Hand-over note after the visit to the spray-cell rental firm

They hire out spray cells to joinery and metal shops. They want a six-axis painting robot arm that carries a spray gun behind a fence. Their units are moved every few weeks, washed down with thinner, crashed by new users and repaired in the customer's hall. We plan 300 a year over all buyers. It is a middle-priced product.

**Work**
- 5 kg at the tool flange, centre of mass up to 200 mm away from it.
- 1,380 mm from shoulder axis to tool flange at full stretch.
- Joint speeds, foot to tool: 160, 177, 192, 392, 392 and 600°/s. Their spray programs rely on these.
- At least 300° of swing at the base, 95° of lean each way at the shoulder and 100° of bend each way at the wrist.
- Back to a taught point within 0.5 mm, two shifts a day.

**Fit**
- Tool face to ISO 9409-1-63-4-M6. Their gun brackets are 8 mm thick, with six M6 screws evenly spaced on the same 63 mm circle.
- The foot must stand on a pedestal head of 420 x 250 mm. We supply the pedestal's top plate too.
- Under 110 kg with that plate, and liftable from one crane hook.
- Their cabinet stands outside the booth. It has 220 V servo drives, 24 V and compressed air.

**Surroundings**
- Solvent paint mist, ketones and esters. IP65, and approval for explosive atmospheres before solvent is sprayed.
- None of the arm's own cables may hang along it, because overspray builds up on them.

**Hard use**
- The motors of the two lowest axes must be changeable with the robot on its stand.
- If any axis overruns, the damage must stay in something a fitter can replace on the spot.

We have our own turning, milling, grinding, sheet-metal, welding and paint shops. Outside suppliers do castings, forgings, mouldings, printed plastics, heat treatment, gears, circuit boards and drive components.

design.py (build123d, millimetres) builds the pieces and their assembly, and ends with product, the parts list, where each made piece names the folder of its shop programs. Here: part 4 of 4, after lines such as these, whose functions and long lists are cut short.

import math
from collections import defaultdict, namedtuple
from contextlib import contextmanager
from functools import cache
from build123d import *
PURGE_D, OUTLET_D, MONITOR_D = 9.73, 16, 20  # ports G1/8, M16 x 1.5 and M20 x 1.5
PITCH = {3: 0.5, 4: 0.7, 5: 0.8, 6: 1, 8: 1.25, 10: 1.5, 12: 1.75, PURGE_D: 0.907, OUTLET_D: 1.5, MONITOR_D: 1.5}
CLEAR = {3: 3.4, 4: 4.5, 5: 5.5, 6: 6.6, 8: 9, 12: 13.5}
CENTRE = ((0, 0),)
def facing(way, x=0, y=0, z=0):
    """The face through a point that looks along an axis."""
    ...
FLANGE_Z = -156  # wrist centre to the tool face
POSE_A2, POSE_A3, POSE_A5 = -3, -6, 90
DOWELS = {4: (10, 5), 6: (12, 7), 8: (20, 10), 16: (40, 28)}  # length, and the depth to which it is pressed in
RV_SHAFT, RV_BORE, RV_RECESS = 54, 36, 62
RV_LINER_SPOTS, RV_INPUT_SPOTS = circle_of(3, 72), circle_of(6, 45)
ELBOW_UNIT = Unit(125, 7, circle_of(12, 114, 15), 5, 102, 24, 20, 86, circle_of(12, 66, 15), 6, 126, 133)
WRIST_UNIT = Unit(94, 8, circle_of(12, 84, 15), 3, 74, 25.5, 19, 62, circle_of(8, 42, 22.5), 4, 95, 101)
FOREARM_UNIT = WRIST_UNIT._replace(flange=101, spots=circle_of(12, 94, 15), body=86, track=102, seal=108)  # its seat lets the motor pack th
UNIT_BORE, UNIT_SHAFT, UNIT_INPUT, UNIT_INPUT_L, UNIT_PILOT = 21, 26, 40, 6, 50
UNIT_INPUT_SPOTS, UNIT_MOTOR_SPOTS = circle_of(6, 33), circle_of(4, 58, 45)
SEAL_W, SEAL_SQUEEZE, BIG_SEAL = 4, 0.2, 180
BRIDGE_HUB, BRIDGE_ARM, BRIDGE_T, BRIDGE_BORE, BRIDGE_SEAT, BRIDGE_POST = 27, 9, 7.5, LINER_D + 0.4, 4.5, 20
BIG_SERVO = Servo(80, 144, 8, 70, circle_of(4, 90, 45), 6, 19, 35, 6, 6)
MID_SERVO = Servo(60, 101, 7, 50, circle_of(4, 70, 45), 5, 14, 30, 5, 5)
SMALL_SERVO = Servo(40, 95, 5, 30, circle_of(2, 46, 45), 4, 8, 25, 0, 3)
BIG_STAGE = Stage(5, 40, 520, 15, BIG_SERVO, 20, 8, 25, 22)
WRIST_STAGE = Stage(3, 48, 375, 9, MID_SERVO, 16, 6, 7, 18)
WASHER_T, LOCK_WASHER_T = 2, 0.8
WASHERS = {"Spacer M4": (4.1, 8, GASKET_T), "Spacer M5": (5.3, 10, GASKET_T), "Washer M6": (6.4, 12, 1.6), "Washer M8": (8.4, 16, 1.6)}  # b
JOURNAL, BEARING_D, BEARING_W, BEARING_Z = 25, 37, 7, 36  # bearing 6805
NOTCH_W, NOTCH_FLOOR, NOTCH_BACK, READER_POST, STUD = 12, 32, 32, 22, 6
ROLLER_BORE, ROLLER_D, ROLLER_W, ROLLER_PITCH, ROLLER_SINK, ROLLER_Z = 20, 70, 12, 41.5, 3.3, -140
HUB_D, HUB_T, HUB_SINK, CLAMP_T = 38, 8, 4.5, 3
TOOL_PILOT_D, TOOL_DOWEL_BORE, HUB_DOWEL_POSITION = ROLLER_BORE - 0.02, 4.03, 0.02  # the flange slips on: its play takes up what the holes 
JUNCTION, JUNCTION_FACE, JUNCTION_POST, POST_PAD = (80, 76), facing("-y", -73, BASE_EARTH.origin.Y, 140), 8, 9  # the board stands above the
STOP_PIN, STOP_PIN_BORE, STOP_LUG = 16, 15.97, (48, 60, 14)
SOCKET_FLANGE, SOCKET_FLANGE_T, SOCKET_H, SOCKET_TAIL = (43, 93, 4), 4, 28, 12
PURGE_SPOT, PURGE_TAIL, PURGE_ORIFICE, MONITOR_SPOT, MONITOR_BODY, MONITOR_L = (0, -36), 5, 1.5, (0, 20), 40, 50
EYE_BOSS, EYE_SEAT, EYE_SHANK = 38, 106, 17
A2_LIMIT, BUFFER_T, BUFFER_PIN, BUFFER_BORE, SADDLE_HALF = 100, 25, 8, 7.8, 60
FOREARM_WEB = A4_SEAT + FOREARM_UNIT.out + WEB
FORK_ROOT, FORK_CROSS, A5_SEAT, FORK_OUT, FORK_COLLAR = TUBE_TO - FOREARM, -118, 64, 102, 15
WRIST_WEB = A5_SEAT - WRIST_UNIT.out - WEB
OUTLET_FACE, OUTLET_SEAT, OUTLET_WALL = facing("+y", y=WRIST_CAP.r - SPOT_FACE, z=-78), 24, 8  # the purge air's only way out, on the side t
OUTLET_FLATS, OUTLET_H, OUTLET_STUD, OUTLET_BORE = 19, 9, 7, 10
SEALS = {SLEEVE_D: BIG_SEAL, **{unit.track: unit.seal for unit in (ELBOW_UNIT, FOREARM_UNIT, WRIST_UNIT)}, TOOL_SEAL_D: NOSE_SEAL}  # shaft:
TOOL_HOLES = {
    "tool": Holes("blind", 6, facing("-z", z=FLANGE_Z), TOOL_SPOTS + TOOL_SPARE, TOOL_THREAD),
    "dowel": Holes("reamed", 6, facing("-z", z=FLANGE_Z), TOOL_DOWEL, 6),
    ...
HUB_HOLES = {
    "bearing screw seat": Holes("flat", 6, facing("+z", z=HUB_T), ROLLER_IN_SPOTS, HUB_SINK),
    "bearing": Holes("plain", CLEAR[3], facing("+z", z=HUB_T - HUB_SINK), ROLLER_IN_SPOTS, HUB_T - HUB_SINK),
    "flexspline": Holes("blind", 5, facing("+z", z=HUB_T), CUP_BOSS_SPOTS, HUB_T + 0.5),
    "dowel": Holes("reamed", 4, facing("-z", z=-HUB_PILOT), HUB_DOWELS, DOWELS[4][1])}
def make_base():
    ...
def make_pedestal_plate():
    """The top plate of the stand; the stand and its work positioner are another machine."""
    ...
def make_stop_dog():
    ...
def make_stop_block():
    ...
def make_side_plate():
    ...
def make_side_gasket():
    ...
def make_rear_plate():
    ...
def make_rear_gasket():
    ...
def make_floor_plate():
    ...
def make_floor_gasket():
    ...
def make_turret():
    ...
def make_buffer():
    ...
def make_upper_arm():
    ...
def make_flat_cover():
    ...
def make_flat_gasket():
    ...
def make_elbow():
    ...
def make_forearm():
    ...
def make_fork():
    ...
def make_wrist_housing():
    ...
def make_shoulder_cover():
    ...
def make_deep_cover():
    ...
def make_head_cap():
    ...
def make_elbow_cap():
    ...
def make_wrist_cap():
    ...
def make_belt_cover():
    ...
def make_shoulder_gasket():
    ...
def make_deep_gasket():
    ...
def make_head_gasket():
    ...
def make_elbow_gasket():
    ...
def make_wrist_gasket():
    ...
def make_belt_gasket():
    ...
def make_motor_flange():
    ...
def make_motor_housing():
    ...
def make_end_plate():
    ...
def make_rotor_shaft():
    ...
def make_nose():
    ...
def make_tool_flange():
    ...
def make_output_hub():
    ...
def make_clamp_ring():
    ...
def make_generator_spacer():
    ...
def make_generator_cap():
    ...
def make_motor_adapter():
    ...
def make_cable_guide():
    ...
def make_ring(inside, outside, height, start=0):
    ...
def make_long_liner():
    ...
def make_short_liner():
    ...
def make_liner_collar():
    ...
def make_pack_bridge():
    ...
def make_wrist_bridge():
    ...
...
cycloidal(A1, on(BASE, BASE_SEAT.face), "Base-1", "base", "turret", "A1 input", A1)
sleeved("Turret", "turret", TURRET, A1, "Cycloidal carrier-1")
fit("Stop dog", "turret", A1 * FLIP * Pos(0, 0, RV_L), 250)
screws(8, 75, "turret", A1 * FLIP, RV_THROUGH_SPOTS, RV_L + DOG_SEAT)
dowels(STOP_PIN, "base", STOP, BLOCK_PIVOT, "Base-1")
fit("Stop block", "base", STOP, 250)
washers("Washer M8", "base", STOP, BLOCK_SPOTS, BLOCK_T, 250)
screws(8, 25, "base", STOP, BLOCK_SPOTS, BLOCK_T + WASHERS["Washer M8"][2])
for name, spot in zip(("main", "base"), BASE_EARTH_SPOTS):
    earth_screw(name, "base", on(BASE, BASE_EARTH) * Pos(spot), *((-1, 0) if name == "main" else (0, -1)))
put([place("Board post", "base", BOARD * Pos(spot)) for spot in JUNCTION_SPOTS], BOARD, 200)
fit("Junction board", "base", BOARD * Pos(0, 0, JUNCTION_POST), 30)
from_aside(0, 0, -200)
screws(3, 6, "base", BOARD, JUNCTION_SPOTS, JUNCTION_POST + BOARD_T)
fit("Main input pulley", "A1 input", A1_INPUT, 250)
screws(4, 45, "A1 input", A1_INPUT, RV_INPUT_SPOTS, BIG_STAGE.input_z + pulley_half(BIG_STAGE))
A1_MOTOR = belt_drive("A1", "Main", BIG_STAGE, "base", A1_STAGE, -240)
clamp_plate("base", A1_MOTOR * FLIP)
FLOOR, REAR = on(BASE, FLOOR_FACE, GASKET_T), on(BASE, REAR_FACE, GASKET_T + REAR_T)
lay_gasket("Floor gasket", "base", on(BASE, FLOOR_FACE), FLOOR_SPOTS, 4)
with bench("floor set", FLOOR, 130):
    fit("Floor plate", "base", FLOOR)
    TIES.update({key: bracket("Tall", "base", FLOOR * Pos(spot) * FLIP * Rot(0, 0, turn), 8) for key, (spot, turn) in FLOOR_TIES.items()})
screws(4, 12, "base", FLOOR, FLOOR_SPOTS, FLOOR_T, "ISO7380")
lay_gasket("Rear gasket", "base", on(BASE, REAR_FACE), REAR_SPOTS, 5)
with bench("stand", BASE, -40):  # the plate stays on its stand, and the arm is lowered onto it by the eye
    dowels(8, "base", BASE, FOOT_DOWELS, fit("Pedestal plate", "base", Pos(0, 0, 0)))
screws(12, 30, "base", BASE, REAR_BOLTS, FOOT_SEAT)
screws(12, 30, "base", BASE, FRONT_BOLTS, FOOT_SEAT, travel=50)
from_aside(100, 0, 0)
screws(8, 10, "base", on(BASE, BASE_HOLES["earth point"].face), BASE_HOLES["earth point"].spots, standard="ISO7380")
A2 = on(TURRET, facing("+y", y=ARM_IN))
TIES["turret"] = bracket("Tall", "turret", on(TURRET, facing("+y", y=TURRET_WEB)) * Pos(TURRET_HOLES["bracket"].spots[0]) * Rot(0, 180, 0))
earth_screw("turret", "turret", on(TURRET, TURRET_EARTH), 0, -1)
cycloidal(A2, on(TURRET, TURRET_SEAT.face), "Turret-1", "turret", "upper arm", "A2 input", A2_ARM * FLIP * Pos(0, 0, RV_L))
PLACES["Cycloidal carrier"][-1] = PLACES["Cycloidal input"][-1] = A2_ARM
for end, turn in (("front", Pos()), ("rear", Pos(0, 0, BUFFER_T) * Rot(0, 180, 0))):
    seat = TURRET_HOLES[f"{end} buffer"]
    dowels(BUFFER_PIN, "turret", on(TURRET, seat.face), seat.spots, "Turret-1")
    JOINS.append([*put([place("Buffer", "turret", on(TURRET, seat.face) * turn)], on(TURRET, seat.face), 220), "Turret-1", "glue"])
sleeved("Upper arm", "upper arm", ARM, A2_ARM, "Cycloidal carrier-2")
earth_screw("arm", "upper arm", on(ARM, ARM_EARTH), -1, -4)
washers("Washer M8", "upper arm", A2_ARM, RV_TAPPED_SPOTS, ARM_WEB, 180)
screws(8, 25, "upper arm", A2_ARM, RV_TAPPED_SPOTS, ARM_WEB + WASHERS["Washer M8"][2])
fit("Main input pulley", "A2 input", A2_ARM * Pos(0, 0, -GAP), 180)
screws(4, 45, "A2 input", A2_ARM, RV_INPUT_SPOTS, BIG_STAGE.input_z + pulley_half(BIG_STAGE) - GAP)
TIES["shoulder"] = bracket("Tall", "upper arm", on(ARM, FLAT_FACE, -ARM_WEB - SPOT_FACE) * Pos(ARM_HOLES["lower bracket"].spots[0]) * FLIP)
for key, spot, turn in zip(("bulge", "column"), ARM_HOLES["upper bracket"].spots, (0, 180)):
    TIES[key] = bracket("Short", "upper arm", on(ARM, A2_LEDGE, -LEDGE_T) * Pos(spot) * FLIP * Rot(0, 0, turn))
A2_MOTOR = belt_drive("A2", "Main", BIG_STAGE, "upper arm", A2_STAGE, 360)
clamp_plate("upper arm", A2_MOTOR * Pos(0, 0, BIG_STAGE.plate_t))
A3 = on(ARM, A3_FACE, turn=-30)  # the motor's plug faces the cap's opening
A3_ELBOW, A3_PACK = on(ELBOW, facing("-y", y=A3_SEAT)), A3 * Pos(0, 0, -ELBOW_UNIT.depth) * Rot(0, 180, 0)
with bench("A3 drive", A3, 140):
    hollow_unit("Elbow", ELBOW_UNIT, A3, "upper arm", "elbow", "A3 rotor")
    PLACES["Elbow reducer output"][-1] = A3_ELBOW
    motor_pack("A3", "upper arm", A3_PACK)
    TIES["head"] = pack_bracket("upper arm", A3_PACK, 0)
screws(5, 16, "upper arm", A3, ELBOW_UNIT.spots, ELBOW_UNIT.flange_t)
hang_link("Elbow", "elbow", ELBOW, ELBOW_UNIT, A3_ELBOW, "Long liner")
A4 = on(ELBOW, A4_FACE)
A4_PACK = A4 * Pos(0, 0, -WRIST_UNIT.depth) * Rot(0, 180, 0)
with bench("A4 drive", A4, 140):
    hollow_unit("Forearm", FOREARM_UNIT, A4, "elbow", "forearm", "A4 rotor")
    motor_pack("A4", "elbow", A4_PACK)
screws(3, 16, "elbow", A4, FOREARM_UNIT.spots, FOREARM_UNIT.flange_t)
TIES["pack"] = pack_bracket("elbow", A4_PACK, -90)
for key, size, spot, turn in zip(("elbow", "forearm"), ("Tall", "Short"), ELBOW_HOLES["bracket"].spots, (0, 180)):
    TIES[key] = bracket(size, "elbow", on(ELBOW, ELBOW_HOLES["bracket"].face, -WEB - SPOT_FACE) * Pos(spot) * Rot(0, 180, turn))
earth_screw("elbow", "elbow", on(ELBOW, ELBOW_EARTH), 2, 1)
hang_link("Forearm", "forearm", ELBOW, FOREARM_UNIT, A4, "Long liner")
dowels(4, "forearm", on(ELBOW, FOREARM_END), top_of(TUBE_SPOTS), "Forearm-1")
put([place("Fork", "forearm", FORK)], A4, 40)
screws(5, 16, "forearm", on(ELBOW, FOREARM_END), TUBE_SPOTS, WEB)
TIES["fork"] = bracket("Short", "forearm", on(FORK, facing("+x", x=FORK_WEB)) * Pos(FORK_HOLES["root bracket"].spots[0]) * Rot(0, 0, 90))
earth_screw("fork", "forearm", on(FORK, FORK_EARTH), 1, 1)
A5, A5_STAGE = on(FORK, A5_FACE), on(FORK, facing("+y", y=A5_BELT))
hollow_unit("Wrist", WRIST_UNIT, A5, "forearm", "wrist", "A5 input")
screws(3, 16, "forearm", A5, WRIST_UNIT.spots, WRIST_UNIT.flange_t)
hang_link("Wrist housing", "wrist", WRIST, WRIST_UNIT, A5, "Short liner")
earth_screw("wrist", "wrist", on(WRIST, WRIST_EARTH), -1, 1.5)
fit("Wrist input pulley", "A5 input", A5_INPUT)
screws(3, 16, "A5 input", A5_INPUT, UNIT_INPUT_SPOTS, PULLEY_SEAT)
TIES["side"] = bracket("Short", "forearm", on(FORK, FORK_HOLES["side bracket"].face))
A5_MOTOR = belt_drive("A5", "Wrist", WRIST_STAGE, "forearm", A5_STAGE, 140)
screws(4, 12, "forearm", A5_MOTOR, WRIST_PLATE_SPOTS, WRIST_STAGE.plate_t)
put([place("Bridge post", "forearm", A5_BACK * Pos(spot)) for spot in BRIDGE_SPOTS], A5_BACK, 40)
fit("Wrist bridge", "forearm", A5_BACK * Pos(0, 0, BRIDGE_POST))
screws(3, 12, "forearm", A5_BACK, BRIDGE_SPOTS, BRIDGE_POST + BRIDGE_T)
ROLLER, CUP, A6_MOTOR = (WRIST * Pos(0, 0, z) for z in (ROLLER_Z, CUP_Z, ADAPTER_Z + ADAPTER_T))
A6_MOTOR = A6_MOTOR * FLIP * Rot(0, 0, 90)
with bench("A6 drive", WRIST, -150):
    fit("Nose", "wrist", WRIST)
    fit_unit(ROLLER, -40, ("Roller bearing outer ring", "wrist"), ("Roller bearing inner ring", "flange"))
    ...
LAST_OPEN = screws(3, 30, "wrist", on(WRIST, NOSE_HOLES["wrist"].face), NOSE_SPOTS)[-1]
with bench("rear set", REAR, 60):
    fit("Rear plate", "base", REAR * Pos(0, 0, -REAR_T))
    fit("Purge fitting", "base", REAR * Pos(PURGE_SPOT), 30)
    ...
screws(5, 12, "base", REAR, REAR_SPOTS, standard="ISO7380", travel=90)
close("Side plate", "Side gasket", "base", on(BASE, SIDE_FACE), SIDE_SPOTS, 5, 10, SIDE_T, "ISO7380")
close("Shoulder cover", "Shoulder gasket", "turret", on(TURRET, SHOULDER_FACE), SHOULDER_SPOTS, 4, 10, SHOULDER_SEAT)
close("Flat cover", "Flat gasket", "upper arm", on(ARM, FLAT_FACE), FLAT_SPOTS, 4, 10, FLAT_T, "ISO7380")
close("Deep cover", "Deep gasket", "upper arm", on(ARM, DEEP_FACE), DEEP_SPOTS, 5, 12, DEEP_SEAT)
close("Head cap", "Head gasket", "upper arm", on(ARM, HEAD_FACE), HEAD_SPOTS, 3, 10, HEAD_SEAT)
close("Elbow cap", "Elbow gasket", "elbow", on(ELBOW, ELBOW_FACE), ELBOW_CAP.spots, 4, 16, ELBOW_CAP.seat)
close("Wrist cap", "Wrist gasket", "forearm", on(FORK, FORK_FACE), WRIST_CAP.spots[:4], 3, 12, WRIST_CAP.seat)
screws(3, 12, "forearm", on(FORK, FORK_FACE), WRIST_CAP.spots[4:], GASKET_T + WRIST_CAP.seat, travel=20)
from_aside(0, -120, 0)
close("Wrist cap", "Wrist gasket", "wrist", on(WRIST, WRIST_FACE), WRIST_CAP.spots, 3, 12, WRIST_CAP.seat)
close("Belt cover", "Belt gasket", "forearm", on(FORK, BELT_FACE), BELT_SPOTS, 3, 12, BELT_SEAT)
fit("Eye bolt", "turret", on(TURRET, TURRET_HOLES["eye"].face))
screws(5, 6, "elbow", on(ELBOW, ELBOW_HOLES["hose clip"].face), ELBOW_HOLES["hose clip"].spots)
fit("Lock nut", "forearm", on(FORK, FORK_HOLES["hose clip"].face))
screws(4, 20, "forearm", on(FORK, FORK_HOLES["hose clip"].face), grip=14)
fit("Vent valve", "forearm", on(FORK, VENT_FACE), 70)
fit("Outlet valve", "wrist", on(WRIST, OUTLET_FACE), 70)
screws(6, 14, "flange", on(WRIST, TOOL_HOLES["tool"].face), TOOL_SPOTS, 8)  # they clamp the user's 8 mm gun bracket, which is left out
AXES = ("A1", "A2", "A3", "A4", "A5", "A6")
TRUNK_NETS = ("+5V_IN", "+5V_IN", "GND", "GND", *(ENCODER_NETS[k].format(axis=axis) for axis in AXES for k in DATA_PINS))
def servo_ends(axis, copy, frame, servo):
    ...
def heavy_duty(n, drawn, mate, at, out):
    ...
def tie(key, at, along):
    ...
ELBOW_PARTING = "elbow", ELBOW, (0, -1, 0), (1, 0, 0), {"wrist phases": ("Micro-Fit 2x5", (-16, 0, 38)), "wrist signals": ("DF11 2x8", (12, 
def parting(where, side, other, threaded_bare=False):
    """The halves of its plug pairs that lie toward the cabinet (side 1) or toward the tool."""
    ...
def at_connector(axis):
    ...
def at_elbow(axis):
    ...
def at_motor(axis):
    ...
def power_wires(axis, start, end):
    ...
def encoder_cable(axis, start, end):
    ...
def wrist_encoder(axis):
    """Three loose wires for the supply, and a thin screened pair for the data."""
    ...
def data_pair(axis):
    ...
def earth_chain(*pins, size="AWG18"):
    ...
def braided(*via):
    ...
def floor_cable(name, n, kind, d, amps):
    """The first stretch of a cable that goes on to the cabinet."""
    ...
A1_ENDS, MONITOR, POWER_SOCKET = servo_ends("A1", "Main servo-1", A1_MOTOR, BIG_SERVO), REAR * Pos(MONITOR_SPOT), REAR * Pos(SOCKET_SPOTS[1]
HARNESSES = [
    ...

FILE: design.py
    {"name": "Wrist", "after": LAST_OPEN,
     "ends": {**parting(ELBOW_PARTING, -1, "Upper"), **{f"{name} earth": EARTHS[name] for name in ("fork", "wrist")},
              **servo_ends("A5", "Wrist servo-1", A5_MOTOR, MID_SERVO), **servo_ends("A6", "Flange servo-1", A6_MOTOR, SMALL_SERVO)},
     "holds": {"forearm": tie("forearm", (5.5, 0, 27), (0, 0, 1)), "fork": tie("fork", (16, 0, 11.5), (0, 0, 1)), "side": tie("side", (15, 0, 24), (0, 0, 1)),
               "wrist": tie("wrist", (6, -2, 81), (0, 0, 1))},
     "runs": [["wrist phases", 80, point(ELBOW, -6, 32, 28), point(ELBOW, 13, 37, 10), "forearm"], ["wrist signals", 72, point(ELBOW, 15, 36, 20), "forearm"],
              ["forearm", 474, point(ELBOW, 40, 0, 0), point(A4_PACK, 0, 0, 60), point(ELBOW, FOREARM_WEB, 0, 0), point(FORK, FORK_ROOT, 0, -2), "fork"],
              ["fork", 95, point(FORK, -150, -22, -8), point(FORK, -130, -38, -12), "A5 power"], ["fork", 100, point(FORK, -150, -22, 5), point(FORK, -130, -36, 12), "A5 encoder"],
              ["fork", 40, "fork earth"], braided("fork", 194, point(FORK, -152, 10, 13), point(FORK, -138, 25, 34), point(FORK, -102, 38, 35), point(FORK, -79, 58, 14), "side"),
              ["side", 239, point(FORK, -45, 124, 0), point(FORK, -14, 126, 0), point(FORK, 0, 105, 0), point(FORK, 0, A5_SEAT, 0), point(FORK, -1, WRIST_WEB + 4, 0), point(WRIST, -17, 26, -7), point(WRIST, -30, 8, -14), "wrist"],
              ["wrist", 55, point(WRIST, -22, -3, 36), "A6 power"], ["wrist", 75, point(WRIST, -14, -12, 38), "A6 encoder"], ["wrist", 90, "wrist earth"]],
     "wires": [*earth_chain("wrist phases.9", "fork earth.1", "wrist earth.1", size="AWG22"),
               *(wire for axis in AXES[4:] for wire in power_wires(axis, at_elbow(axis), at_motor(axis)) + wrist_encoder(axis)[0])],
     "cables": [wrist_encoder(axis)[1] for axis in AXES[4:]]},
    {"name": "A1 encoder lead", "after": LAST_OPEN, "ends": {"board": {"board": "Junction board-1", "ref": "J2"}, "A1 encoder": A1_ENDS["A1 encoder"]},
     "runs": [["board", 105, "A1 encoder"]], "cables": [encoder_cable("A1", at_connector("A1"), at_motor("A1"))]},
    {"name": "Signal trunk", "after": LAST_OPEN, "ends": {"signal": heavy_duty(1, "housing", "hood", (0, 0, -SOCKET_TAIL), (0, 0, -1)), "board": {"board": "Junction board-1", "ref": "J1"}},
     "holds": {"floor": tie("signal", (4.5, 0, 82), (0, -3, -1))}, "runs": [braided("signal", 135, "floor", 120, point(BASE, -98, 35, 80), "board")],
     "wires": [[net, f"signal.{k}", f"board.{k}", f"AWG22 PTFE flex 600 V {'black' if net == 'GND' else 'red'}", 0.3] for k, net in enumerate(TRUNK_NETS[:4], 1)],
     "cables": [data_pair(axis) for axis in AXES]},
    floor_cable("Encoder floor cable", 1, "16x0.34 screened twisted robot cable", 11, 0.3), floor_cable("Motor floor cable", 2, "11x0.75+28x0.34 screened robot cable", 15, 5),
    {"name": "Monitor floor cable",
     "ends": {"monitor": {"on": "Purge monitor-1", "by": "M8 4", "at": point(MONITOR, 0, 0, MONITOR_L), "out": heading(MONITOR, 0, 0, 1), "exit": heading(MONITOR, 0, -1, 0)},
              "cabinet": {"by": "open", "at": point(MONITOR, 0, -140, MONITOR_L), "out": heading(MONITOR, 0, 1, 0)}},
     "runs": [["monitor", 145, "cabinet"]], "cables": [{"kind": "4x0.25 blue sensor cable", "d": 4.5, "from": "monitor", "to": "cabinet", "amps": 0.01}]}]

# ================================================================ the product
RED, BLACK = "#d8323c paint", "#1d1e22 paint"
IRON, BAR, STEEL, S355, C45 = "cast iron", "aluminium 6061-T6", "mild steel S235", "structural steel S355", "steel C45"
CAST = "aluminium A356"
HARD_PLATE = "wear steel 450 HB"
FOAM = "foam"  # expanded PTFE under the cast covers, closed-cell polyethylene under the flat plates: neither swells in the ketones and esters of gun wash
URETHANE = "rubber"  # cast polyurethane sheet, 90 Shore A


def threads(patterns):
    return [{"male": False, "d": h.d, "pitch": PITCH[h.d], "from": point(h.face.location, *spot, 0), "to": point(h.face.location, *spot, -h.depth)}
            for h in patterns.values() for spot in h.spots]


def stud(d, length):
    return [{"male": True, "d": d, "pitch": PITCH[d], "from": [0, 0, 0], "to": [0, 0, -length]}]


def made(material, finish, *names):
    return {name: {"folder": name.lower().replace(" ", "_"), "material": material, "finish": finish} for name in names}


def bought(sold_as, *parts):
    """Each part: name, material, finish, grams, and its threads if it has any."""
    return {name: {"bought": sold_as, "material": material, "finish": finish, "grams": grams, **({"threads": rest[0]} if rest else {})} for name, material, finish, grams, *rest in parts}


def servo_entries(kind, servo, rating, brake, grams, options=""):
    return bought(f"AC servo motor {rating}, 220 V, {servo.side} mm flange, with 24 V brake of {brake} N m and 23 bit multi-turn encoder{options}",
                  (f"{kind} servo", "aluminium, steel and copper", "black paint", round(0.95 * grams)), (f"{kind} servo shaft", "steel", "bright steel", round(0.05 * grams), threads(shaft_threads(servo))))


def unit_entries(kind, unit, sold_as, grams):
    parts = zip(("housing", "output", "input"), ("grey steel", "bright steel", "bright steel"), grams, unit_threads(unit))
    return {**bought(f"{sold_as}, flange rim {unit.flange} h6", *[(f"{kind} reducer {part}", "alloy steel", finish, mass, threads(holes)) for part, finish, mass, holes in parts]),
            **bought(f"thin shaft wear sleeve {unit.flange} x {unit.track} h8 x {unit.flange_t}, hardened stainless steel, plunge-ground to Ra 0.2",
                     (f"Wear sleeve {unit.track}", "stainless steel", "ground steel", 10))}


def stage_entries(kind, stage, grams):
    size, screw = f"HTD {stage.pitch}M", stage.servo.end_screw
    return {**bought(f"timing pulley {size}, {stage.teeth} teeth, bore {stage.servo.shaft}, keyway", (f"{kind} motor pulley", "aluminium", "aluminium", grams[0])),
            **bought(f"timing pulley {size}, {stage.teeth} teeth, hollow, six screw holes", (f"{kind} input pulley", "aluminium", "aluminium", grams[1])),
            f"{kind} belt": {"bought": f"timing belt {size}, {stage.width} wide, endless, {stage.length} long", "material": "rubber", "finish": "black rubber", "grams": grams[2], "flexible": True},
            **bought(f"large washer DIN440 M{screw}", (f"{kind} shaft washer", "steel", "zinc steel", screw - 1))}


def post_entry(name, height):
    return bought(f"hexagon standoff M3 x {height}, male-female", (name, "brass", "nickel", height / 5, stud(3, STUD) + threads({"top": tapped(3, facing("+z", z=height), CENTRE, STUD)})))


PIECES = {
    **made(IRON, BLACK, "Base"), **made(IRON, RED, "Turret"), **made(CAST, RED, "Upper arm", "Elbow", "Forearm", "Fork", "Wrist housing"),
    **made(CAST, BLACK, "Shoulder cover", "Deep cover", "Head cap", "Elbow cap", "Wrist cap", "Belt cover"), **made("aluminium 5052-H32", BLACK, "Flat cover"),
    **made(STEEL, BLACK, "Side plate", "Rear plate"), **made(STEEL, "#4a3b36 paint", "Pedestal plate"), **made(STEEL, "zinc steel", "Floor plate"), **made(S355, "zinc steel", "Short bracket", "Tall bracket"),
    **made(BAR, BLACK, "Nose"), **made(BAR, "aluminium", "Motor flange", "Motor housing", "End plate", "Motor adapter", "Main motor plate", "Wrist motor plate", "Long liner", "Short liner", "Liner collar"),
    **made(C45, "blackened steel", "Rotor shaft", "Output hub", "Clamp ring", "Tool flange"), **made("acetal (POM)", "white plastic", "Cable guide"),
    **made(FOAM, "black expanded PTFE", *[f"{name} gasket" for name in ("Shoulder", "Deep", "Head", "Elbow", "Wrist", "Belt")]), **made(FOAM, "black polyethylene foam", *FOAM_GASKETS),
    **made(HARD_PLATE, "blackened steel", "Stop dog"), **made(S355, "zinc steel", "Stop block"), **made("PA12", "white plastic", "Pack bridge", "Wrist bridge"),
    **made("FR4", "green", "Junction board", "Encoder board"), **made(URETHANE, "black polyurethane rubber", "Buffer"), **made(C45, "blackened steel", "Generator spacer", "Generator cap"),
    **bought("cycloidal reducer, hollow, size 170, 121 to 1, 420 N m, bore 36, with angular-contact main bearings and seals", ("Cycloidal case", "alloy steel", "grey steel", 2200),
             ("Cycloidal carrier", "alloy steel", "bright steel", 4100, threads(CARRIER_THREADS)), ("Cycloidal input", "alloy steel", "bright steel", 550, threads(CRANK_THREADS))),
    **unit_entries("Elbow", ELBOW_UNIT, "cycloidal reducer, hollow, size 125, 121 to 1, 170 N m, bore 21, with main bearing and seals", (1900, 680, 130)),
    **unit_entries("Forearm", FOREARM_UNIT, "strain wave reducer, hollow unit 20 with wide motor flange, 80 to 1, 34 N m, bore 21", (1290, 276, 120)),
    **unit_entries("Wrist", WRIST_UNIT, "strain wave reducer, hollow unit 20 with motor flange, 80 to 1, 34 N m, bore 21", (938, 276, 120)),
    **servo_entries("Main", BIG_SERVO, "1 kW, 3.18 N m", 4, 3300), **servo_entries("Wrist", MID_SERVO, "200 W, 0.64 N m", 1.3, 1150),
    **servo_entries("Flange", SMALL_SERVO, "100 W, 0.32 N m", 0.32, 600, ", oil seal, shaft end tapped M3"),
    **stage_entries("Main", BIG_STAGE, (160, 160, 27)), **stage_entries("Wrist", WRIST_STAGE, (60, 48, 9)),
    **bought("frameless servo motor 70 x 18, bore 40, 1.25 N m, 5500 rpm, 320 V winding", ("Stator stack", "laminated silicon steel", "steel", 160),
             ("Stator windings", "copper, potted", "copper", 110), ("Rotor", "steel ring with neodymium magnets", "nickel", 95)),
    "Rear bearing outer ring": {"bought": "BEARING 6805"}, "Rear bearing inner ring": {"bought": "BEARING 6805"},
    **bought("thin spring-applied brake 1.5 N m, 24 V 8 W, bore 25 with a flat, 62 x 14", ("Brake body", "steel", "zinc steel", 190), ("Brake disc", "steel hub with linings", "black linings", 28)),
    **bought("nonius magnet ring 56 x 25, axial, 64 pole pairs of 1.28 mm poles, on a hub", ("Magnet ring", "steel with ferrite coat", "dark grey", 52, threads(RING_THREADS))),
    **bought("strain wave reducer, cup component set 17, 50 to 1, 16 N m, boss with six 5.5 holes", ("Circular spline", "cast iron", "grey steel", 75), ("Flexspline", "alloy steel", "bright steel", 30),
             ("Wave generator", "bearing steel", "bright steel", 45, threads(GENERATOR_THREADS))),
    **bought("crossed roller bearing RU42, bore 20, 70 across, 12 wide, with screw holes", ("Roller bearing outer ring", "bearing steel", "ground steel", 205),
             ("Roller bearing inner ring", "bearing steel", "ground steel", 85, threads(ROLLER_THREADS))),
    **{f"Seal {shaft}": {"bought": f"rotary lip seal {shaft} x {seat} x {SEAL_W}, carbon-filled PTFE, energised by a stainless steel meander", "material": "PTFE", "finish": "black plastic",
                         "grams": round(shaft / 20), "flexible": True} for shaft, seat in SEALS.items()},
    **bought("heavy-duty connector 10B, 42 crimp contacts and earth, 10 A 250 V, bulkhead housing and side-entry hood, IP65",
             ("Connector housing", "die-cast aluminium", BLACK, 190), ("Connector hood", "die-cast aluminium", BLACK, 210)),
    **bought("push-in pneumatic restrictor fitting G1/8, straight, 10 bar, for 6 mm tube, fixed orifice 1.5 mm", ("Purge fitting", "brass", "nickel", 10, stud(PURGE_D, PURGE_TAIL))),
    **bought("purge outlet check valve M16 x 1.5, bore 10, opens at 20 mbar, 40 mbar at 60 l/min, with spark barrier and PTFE seat",
             ("Outlet valve", "stainless steel", "bright steel", 20, stud(OUTLET_D, OUTLET_STUD))),
    **bought("low-pressure window switch M20 x 1.5, two contacts, made from 35 to 60 mbar, on an M8 socket",
             ("Purge monitor", "aluminium and stainless steel", "black anodised", 120, stud(MONITOR_D, 6))),
    **bought("shaft wear sleeve 168 x 172 x 6, hardened stainless steel, plunge-ground to Ra 0.2", ("Wear sleeve", "stainless steel", "ground steel", 48)),
    **{f"Dowel {d}": {"bought": f"ISO2338 {d}x{length}"} for d, (length, _) in DOWELS.items() if d != STOP_PIN},
    **bought("hardened and ground parallel pin 16 m6 x 40, 58 HRC", ("Dowel 16", "bearing steel", "ground steel", 62)),
    **bought("diamond locating pin 4 x 10, shank 4 p6, head 3.97 g6, hardened and ground", ("Diamond pin", "tool steel", "ground steel", 0.9)),
    **bought("relief check valve M5 with sealing washer, opens at 100 mbar", ("Vent valve", "brass", "nickel", 3, stud(5, 5))),
    **bought("shim washer DIN988 4 x 8 x 1", ("Spacer M4", "steel", "zinc steel", 0.3)),
    "Spacer M5": {"bought": "ISO7089 M5"}, "Washer M6": {"bought": "ISO7089 M6"}, "Washer M8": {"bought": "ISO7089 M8"}, "Lock nut": {"bought": "ISO4032 M4"},
    **bought("eye bolt DIN580 M10, 230 kg, steel C15E, zinc-plated", ("Eye bolt", "steel", "zinc steel", 110, stud(10, EYE_SHANK))),
    **bought("serrated lock washer DIN6798 A M4", ("Lock washer", "spring steel", "zinc steel", 0.2)),
    **post_entry("Reader post", READER_POST), **post_entry("Board post", JUNCTION_POST), **post_entry("Bridge post", BRIDGE_POST),
    **{name: {"bought": f"{standard} M{d}x{length}" + " 12.9" * (standard == "ISO4762"), "finish": "zinc flake steel"} for name, (standard, d, length) in SCREWS.items()}}


def hinge(name, parent, child, frame, *limits):
    return {"name": name, "type": "hinge", "on": parent, "moves": child, "at": point(frame, 0, 0, 0), "axis": heading(frame, 0, 0, 1), **({"range": list(limits)} if limits else {})}


def geared(rotor, joint, ratio, *between):
    return {"follows": rotor, "drive": joint, "ratio": ratio, "between": between, "unit": True}


def belted(axis, kind, n):
    return {"follows": f"{axis} motor", "drive": f"{axis} input", "between": [f"{kind} motor pulley-{n}", f"{kind} input pulley-{n}"], "belt": f"{kind} belt-{n}"}


def drive(joint, fixed, moving, rated, peak, speed):
    return {"joint": joint, "by": [fixed, moving], "rated": rated, "peak": peak, "speed": speed, "brake": True}


def true_to_pilot(seat, pilot, holes, size):
    """Dowel holes in a pilot's end, placed from the face that lies on the bearing and from that pilot."""
    return {"datums": [[0, HUB_D / 2 - 1, seat], [0, pilot / 2, (seat + holes.face.origin.Z) / 2]],
            "features": [{"at": point(holes.face.location, *spot, -holes.depth / 2), "d": holes.d, "size": size, "position": HUB_DOWEL_POSITION} for spot in holes.spots]}


def copies(name, piece=None):
    piece = piece or make_screw(*SCREWS[name])
    return [frame * piece for frame in PLACES[name]]


if __name__ == "__main__":
    assembly = Compound(children=[
        *copies("Base", make_base()),  # Base
        *copies("Cycloidal case", make_cycloidal_case()),  # Cycloidal case
        *copies("Cycloidal carrier", make_cycloidal_carrier()),  # Cycloidal carrier
        *copies("Cycloidal input", make_cycloidal_input()),  # Cycloidal input
        *copies("Seal 172", make_seal(172, SEALS[172])),  # Seal 172
        *copies("Cable guide", make_cable_guide()),  # Cable guide
        *copies("Turret", make_turret()),  # Turret
        *copies("Wear sleeve", make_wear_sleeve()),  # Wear sleeve
        *copies("Stop dog", make_stop_dog()),  # Stop dog
        *copies("Stop block", make_stop_block()),  # Stop block
        *copies("Buffer", make_buffer()),  # Buffer
        *copies("Main input pulley", make_input_pulley(BIG_STAGE, RV_SHAFT, RV_BORE, RV_INPUT_SPOTS, 4)),  # Main input pulley
        *copies("Main motor plate", make_main_motor_plate()),  # Main motor plate
        *copies("Main servo", make_servo_case(BIG_SERVO)),  # Main servo
        *copies("Main servo shaft", make_servo_shaft(BIG_SERVO)),  # Main servo shaft
        *copies("Main motor pulley", make_motor_pulley(BIG_STAGE)),  # Main motor pulley
        *copies("Main shaft washer", make_ring(CLEAR[BIG_SERVO.end_screw], BIG_STAGE.washer, WASHER_T)),  # Main shaft washer
        *copies("Main belt", make_belt(BIG_STAGE)),  # Main belt
        *copies("Washer M6", make_ring(*WASHERS["Washer M6"])),  # Washer M6
        *copies("Floor gasket", make_floor_gasket()),  # Floor gasket
        *copies("Spacer M4", make_ring(*WASHERS["Spacer M4"])),  # Spacer M4
        *copies("Floor plate", make_floor_plate()),  # Floor plate
        *copies("Tall bracket", make_tall_bracket()),  # Tall bracket
        *copies("Lock washer", make_lock_washer()),  # Lock washer
        *copies("Board post", make_standoff(JUNCTION_POST)),  # Board post
        *copies("Junction board", make_junction_board()),  # Junction board
        *copies("Rear gasket", make_rear_gasket()),  # Rear gasket
        *copies("Spacer M5", make_ring(*WASHERS["Spacer M5"])),  # Spacer M5
        *copies("Rear plate", make_rear_plate()),  # Rear plate
        *copies("Connector housing", make_connector_housing()),  # Connector housing
        *copies("Connector hood", make_connector_hood()),  # Connector hood
        *copies("Purge fitting", make_purge_fitting()),  # Purge fitting
        *copies("Purge monitor", make_purge_monitor()),  # Purge monitor
        *copies("Outlet valve", make_outlet_valve()),  # Outlet valve
        *copies("Pedestal plate", make_pedestal_plate()),  # Pedestal plate
        *copies("Upper arm", make_upper_arm()),  # Upper arm
        *copies("Washer M8", make_ring(*WASHERS["Washer M8"])),  # Washer M8
        *copies("Short bracket", make_short_bracket()),  # Short bracket
        *copies("Elbow reducer housing", make_unit_housing(ELBOW_UNIT)),  # Elbow reducer housing
        *copies("Elbow reducer output", make_unit_output(ELBOW_UNIT)),  # Elbow reducer output
        *copies("Elbow reducer input", make_unit_input(ELBOW_UNIT)),  # Elbow reducer input
        *copies("Motor flange", make_motor_flange()),  # Motor flange
        *copies("Rotor shaft", make_rotor_shaft()),  # Rotor shaft
        *copies("Rotor", make_rotor()),  # Rotor
        *copies("Rear bearing outer ring", make_ring(29.3, BEARING_D, BEARING_W)),  # Rear bearing outer ring
        *copies("Rear bearing inner ring", make_ring(JOURNAL, 28.8, BEARING_W)),  # Rear bearing inner ring
        *copies("Motor housing", make_motor_housing()),  # Motor housing
        *copies("Stator stack", make_stator_stack()),  # Stator stack
        *copies("Stator windings", make_stator_windings()),  # Stator windings
        *copies("End plate", make_end_plate()),  # End plate
        *copies("Brake body", make_brake_body()),  # Brake body
        *copies("Brake disc", make_brake_disc()),  # Brake disc
        *copies("Magnet ring", make_magnet_ring()),  # Magnet ring
        *copies("Reader post", make_standoff(READER_POST)),  # Reader post
        *copies("Encoder board", make_encoder_board()),  # Encoder board
        *copies("Pack bridge", make_pack_bridge()),  # Pack bridge
        *copies("Elbow", make_elbow()),  # Elbow
        *copies("Seal 126", make_seal(126, SEALS[126])),  # Seal 126
        *copies("Long liner", make_long_liner()),  # Long liner
        *copies("Liner collar", make_liner_collar()),  # Liner collar
        *copies("Forearm reducer housing", make_unit_housing(FOREARM_UNIT)),  # Forearm reducer housing
        *copies("Forearm reducer output", make_unit_output(FOREARM_UNIT)),  # Forearm reducer output
        *copies("Forearm reducer input", make_unit_input(FOREARM_UNIT)),  # Forearm reducer input
        *copies("Wrist reducer housing", make_unit_housing(WRIST_UNIT)),  # Wrist reducer housing
        *copies("Wrist reducer output", make_unit_output(WRIST_UNIT)),  # Wrist reducer output
        *copies("Wrist reducer input", make_unit_input(WRIST_UNIT)),  # Wrist reducer input
        *copies("Forearm", make_forearm()),  # Forearm
        *copies("Seal 102", make_seal(102, SEALS[102])),  # Seal 102
        *copies("Seal 95", make_seal(95, SEALS[95])),  # Seal 95
        *copies("Wear sleeve 126", make_thin_sleeve(ELBOW_UNIT)),  # Wear sleeve 126
        *copies("Wear sleeve 102", make_thin_sleeve(FOREARM_UNIT)),  # Wear sleeve 102
        *copies("Wear sleeve 95", make_thin_sleeve(WRIST_UNIT)),  # Wear sleeve 95
        *copies("Fork", make_fork()),  # Fork
        *copies("Wrist housing", make_wrist_housing()),  # Wrist housing
        *copies("Short liner", make_short_liner()),  # Short liner
        *copies("Wrist input pulley", make_input_pulley(WRIST_STAGE, UNIT_INPUT, UNIT_BORE, UNIT_INPUT_SPOTS, 3, flanged=False)),  # Wrist input pulley
        *copies("Wrist motor plate", make_wrist_motor_plate()),  # Wrist motor plate
        *copies("Wrist servo", make_servo_case(MID_SERVO)),  # Wrist servo
        *copies("Wrist servo shaft", make_servo_shaft(MID_SERVO)),  # Wrist servo shaft
        *copies("Wrist motor pulley", make_motor_pulley(WRIST_STAGE)),  # Wrist motor pulley
        *copies("Wrist shaft washer", make_ring(CLEAR[MID_SERVO.end_screw], WRIST_STAGE.washer, WASHER_T)),  # Wrist shaft washer
        *copies("Wrist belt", make_belt(WRIST_STAGE)),  # Wrist belt
        *copies("Bridge post", make_standoff(BRIDGE_POST)),  # Bridge post
        *copies("Wrist bridge", make_wrist_bridge()),  # Wrist bridge
        *copies("Nose", make_nose()),  # Nose
        *copies("Roller bearing outer ring", make_roller_outer_ring()),  # Roller bearing outer ring

        *copies("Roller bearing inner ring", make_roller_inner_ring()),  # Roller bearing inner ring
        *copies("Seal 70", make_seal(70, SEALS[70])),  # Seal 70
        *copies("Output hub", make_output_hub()),  # Output hub
        *copies("Tool flange", make_tool_flange()),  # Tool flange
        *copies("Circular spline", make_circular_spline()),  # Circular spline
        *copies("Flexspline", make_flexspline()),  # Flexspline
        *copies("Clamp ring", make_clamp_ring()),  # Clamp ring
        *copies("Motor adapter", make_motor_adapter()),  # Motor adapter
        *copies("Flange servo", make_servo_case(SMALL_SERVO)),  # Flange servo
        *copies("Flange servo shaft", make_servo_shaft(SMALL_SERVO)),  # Flange servo shaft
        *copies("Generator spacer", make_generator_spacer()),  # Generator spacer
        *copies("Wave generator", make_wave_generator()),  # Wave generator
        *copies("Generator cap", make_generator_cap()),  # Generator cap
        *copies("Side gasket", make_side_gasket()),  # Side gasket
        *copies("Side plate", make_side_plate()),  # Side plate
        *copies("Shoulder gasket", make_shoulder_gasket()),  # Shoulder gasket
        *copies("Shoulder cover", make_shoulder_cover()),  # Shoulder cover
        *copies("Flat gasket", make_flat_gasket()),  # Flat gasket
        *copies("Flat cover", make_flat_cover()),  # Flat cover
        *copies("Deep gasket", make_deep_gasket()),  # Deep gasket
        *copies("Deep cover", make_deep_cover()),  # Deep cover
        *copies("Head gasket", make_head_gasket()),  # Head gasket
        *copies("Head cap", make_head_cap()),  # Head cap
        *copies("Elbow gasket", make_elbow_gasket()),  # Elbow gasket
        *copies("Elbow cap", make_elbow_cap()),  # Elbow cap
        *copies("Wrist gasket", make_wrist_gasket()),  # Wrist gasket
        *copies("Wrist cap", make_wrist_cap()),  # Wrist cap
        *copies("Belt gasket", make_belt_gasket()),  # Belt gasket
        *copies("Belt cover", make_belt_cover()),  # Belt cover
        *copies("Eye bolt", make_eye_bolt()),  # Eye bolt
        *copies("Lock nut", make_lock_nut()),  # Lock nut
        *copies("Vent valve", make_vent_valve()),  # Vent valve
        *copies("Diamond pin", make_diamond_pin()),  # Diamond pin
        *copies("Dowel 4", make_dowel(4)),  # Dowel 4
        *copies("Dowel 6", make_dowel(6)),  # Dowel 6
        *copies("Dowel 8", make_dowel(8)),  # Dowel 8
        *copies("Dowel 16", make_dowel(16)),  # Dowel 16
        *copies("Set screw M3x5"),  # Set screw M3x5
        *copies("Set screw M3x8"),  # Set screw M3x8
        *copies("Cap screw M3x6"),  # Cap screw M3x6
        *copies("Cap screw M3x8"),  # Cap screw M3x8
        *copies("Cap screw M3x10"),  # Cap screw M3x10
        *copies("Cap screw M3x12"),  # Cap screw M3x12
        *copies("Cap screw M3x14"),  # Cap screw M3x14
        *copies("Cap screw M3x16"),  # Cap screw M3x16
        *copies("Cap screw M3x20"),  # Cap screw M3x20
        *copies("Cap screw M3x30"),  # Cap screw M3x30
        *copies("Cap screw M3x40"),  # Cap screw M3x40
        *copies("Cap screw M4x8"),  # Cap screw M4x8
        *copies("Cap screw M4x10"),  # Cap screw M4x10
        *copies("Cap screw M4x12"),  # Cap screw M4x12
        *copies("Cap screw M4x16"),  # Cap screw M4x16
        *copies("Cap screw M4x20"),  # Cap screw M4x20
        *copies("Cap screw M4x45"),  # Cap screw M4x45
        *copies("Cap screw M5x6"),  # Cap screw M5x6
        *copies("Cap screw M5x12"),  # Cap screw M5x12
        *copies("Cap screw M5x16"),  # Cap screw M5x16
        *copies("Cap screw M6x12"),  # Cap screw M6x12
        *copies("Cap screw M6x14"),  # Cap screw M6x14
        *copies("Cap screw M6x16"),  # Cap screw M6x16
        *copies("Cap screw M6x20"),  # Cap screw M6x20
        *copies("Cap screw M8x25"),  # Cap screw M8x25
        *copies("Cap screw M8x75"),  # Cap screw M8x75
        *copies("Cap screw M12x30"),  # Cap screw M12x30
        *copies("Button screw M4x10"),  # Button screw M4x10
        *copies("Button screw M4x12"),  # Button screw M4x12
        *copies("Button screw M5x10"),  # Button screw M5x10
        *copies("Button screw M5x12"),  # Button screw M5x12
        *copies("Button screw M8x10"),  # Button screw M8x10
    ])

    product = {
        "name": "Six-axis painting robot arm, 5 kg",
        "yearly": 300,
        "pieces": PIECES,
        "bodies": dict(BODIES),
        "joins": JOINS,
        "tolerances": {"Output hub": true_to_pilot(0, ROLLER_BORE, HUB_HOLES["dowel"], "H7"), "Tool flange": true_to_pilot(ROLLER_Z, TOOL_PILOT_D, TOOL_HOLES["hub dowel"], "H9")},
        "joints": [  # the ranges are the controller's; those of A1 and A2 end 1.4 and 1 degrees before their stops, those of A3 and A5 about 3 before the castings meet
            hinge("A1", "base", "turret", A1, -170, 170),
            hinge("A2", "turret", "upper arm", A2, -A2_LIMIT - POSE_A2, A2_LIMIT - POSE_A2),
            hinge("A3", "upper arm", "elbow", A3 * FLIP, -150 - POSE_A3, 63 - POSE_A3),
            hinge("A4", "elbow", "forearm", A4, -360, 360),
            hinge("A5", "forearm", "wrist", A5 * FLIP, -112 - POSE_A5, 112 - POSE_A5),
            hinge("A6", "wrist", "flange", ROLLER, -360, 360),
            hinge("A1 input", "base", "A1 input", A1), hinge("A1 motor", "base", "A1 motor", A1_MOTOR),
            hinge("A2 input", "upper arm", "A2 input", A2), hinge("A2 motor", "upper arm", "A2 motor", A2_MOTOR * FLIP),
            hinge("A3 rotor", "upper arm", "A3 rotor", A3_PACK), hinge("A4 rotor", "elbow", "A4 rotor", A4),
            hinge("A5 input", "forearm", "A5 input", A5 * FLIP), hinge("A5 motor", "forearm", "A5 motor", A5_MOTOR),
            hinge("A6 motor", "wrist", "A6 motor", A6_MOTOR * FLIP)],
        "couples": [
            geared("A1 input", "A1", -121, "Cycloidal input-1", "Cycloidal carrier-1"), belted("A1", "Main", 1),
            geared("A2 input", "A2", -122, "Cycloidal input-2", "Cycloidal carrier-2"), belted("A2", "Main", 2),  # the motor rides on the carrier: one turn more
            geared("A3 rotor", "A3", -121, "Elbow reducer input-1", "Elbow reducer output-1"),
            geared("A4 rotor", "A4", -80, "Forearm reducer input-1", "Forearm reducer output-1"),
            geared("A5 input", "A5", -80, "Wrist reducer input-1", "Wrist reducer output-1"), belted("A5", "Wrist", 1),
            geared("A6 motor", "A6", -50, "Wave generator-1", "Flexspline-1")],
        "drives": [  # motor torque x ratio x efficiency (cycloidal 0.8, strain wave 0.7 to 0.75), or the reducer's rating where that is less
            drive("A1", "Main servo-1", "Main servo shaft-1", 305, 900, 160), drive("A2", "Main servo-2", "Main servo shaft-2", 305, 900, 177),
            drive("A3", "Stator stack-1", "Rotor-1", 120, 335, 192), drive("A4", "Stator stack-2", "Rotor-2", 34, 74, 392),
            drive("A5", "Wrist servo-1", "Wrist servo shaft-1", 34, 74, 392), drive("A6", "Flange servo-1", "Flange servo shaft-1", 12, 34, 600)],
        "tools": [{"on": "Tool flange-1", "at": point(WRIST, 0, 0, FLANGE_Z), "payload_kg": 5}],
        "harnesses": HARNESSES,
        "order": STEPS[0],
        "show": [
            {"move": {"A1": -60, "A2": 30, "A3": -10, "A5": -95}, "seconds": 1.2},
            {"move": {"A1": 35, "A4": 40, "A6": 180}, "seconds": 1.3},
            {"move": {"A2": 45, "A3": 15, "A5": -135}, "seconds": 0.7},
            {"move": {"A1": -60, "A4": -40, "A6": -180}, "seconds": 1.3},
            {"move": {"A2": 15, "A3": -40, "A4": 90, "A5": -20}, "seconds": 1},
            {"move": {"A1": 0, "A2": 0, "A3": 0, "A4": 0, "A5": 0, "A6": 0}, "seconds": 1.2}],
        "stands": False,
        "mounted": ["Pedestal plate-1"],
        "spec": {"grams": 95000, "ip": 65, "mates": [["Tool flange-1", "PCD 63"]],
                 "flows": [{"of": "air", "bar": 0.05, "in": point(REAR, *PURGE_SPOT, -PURGE_TAIL - 8), "out": point(on(WRIST, OUTLET_FACE), 0, 0, OUTLET_H - 2), "bore": 8}]},
    }
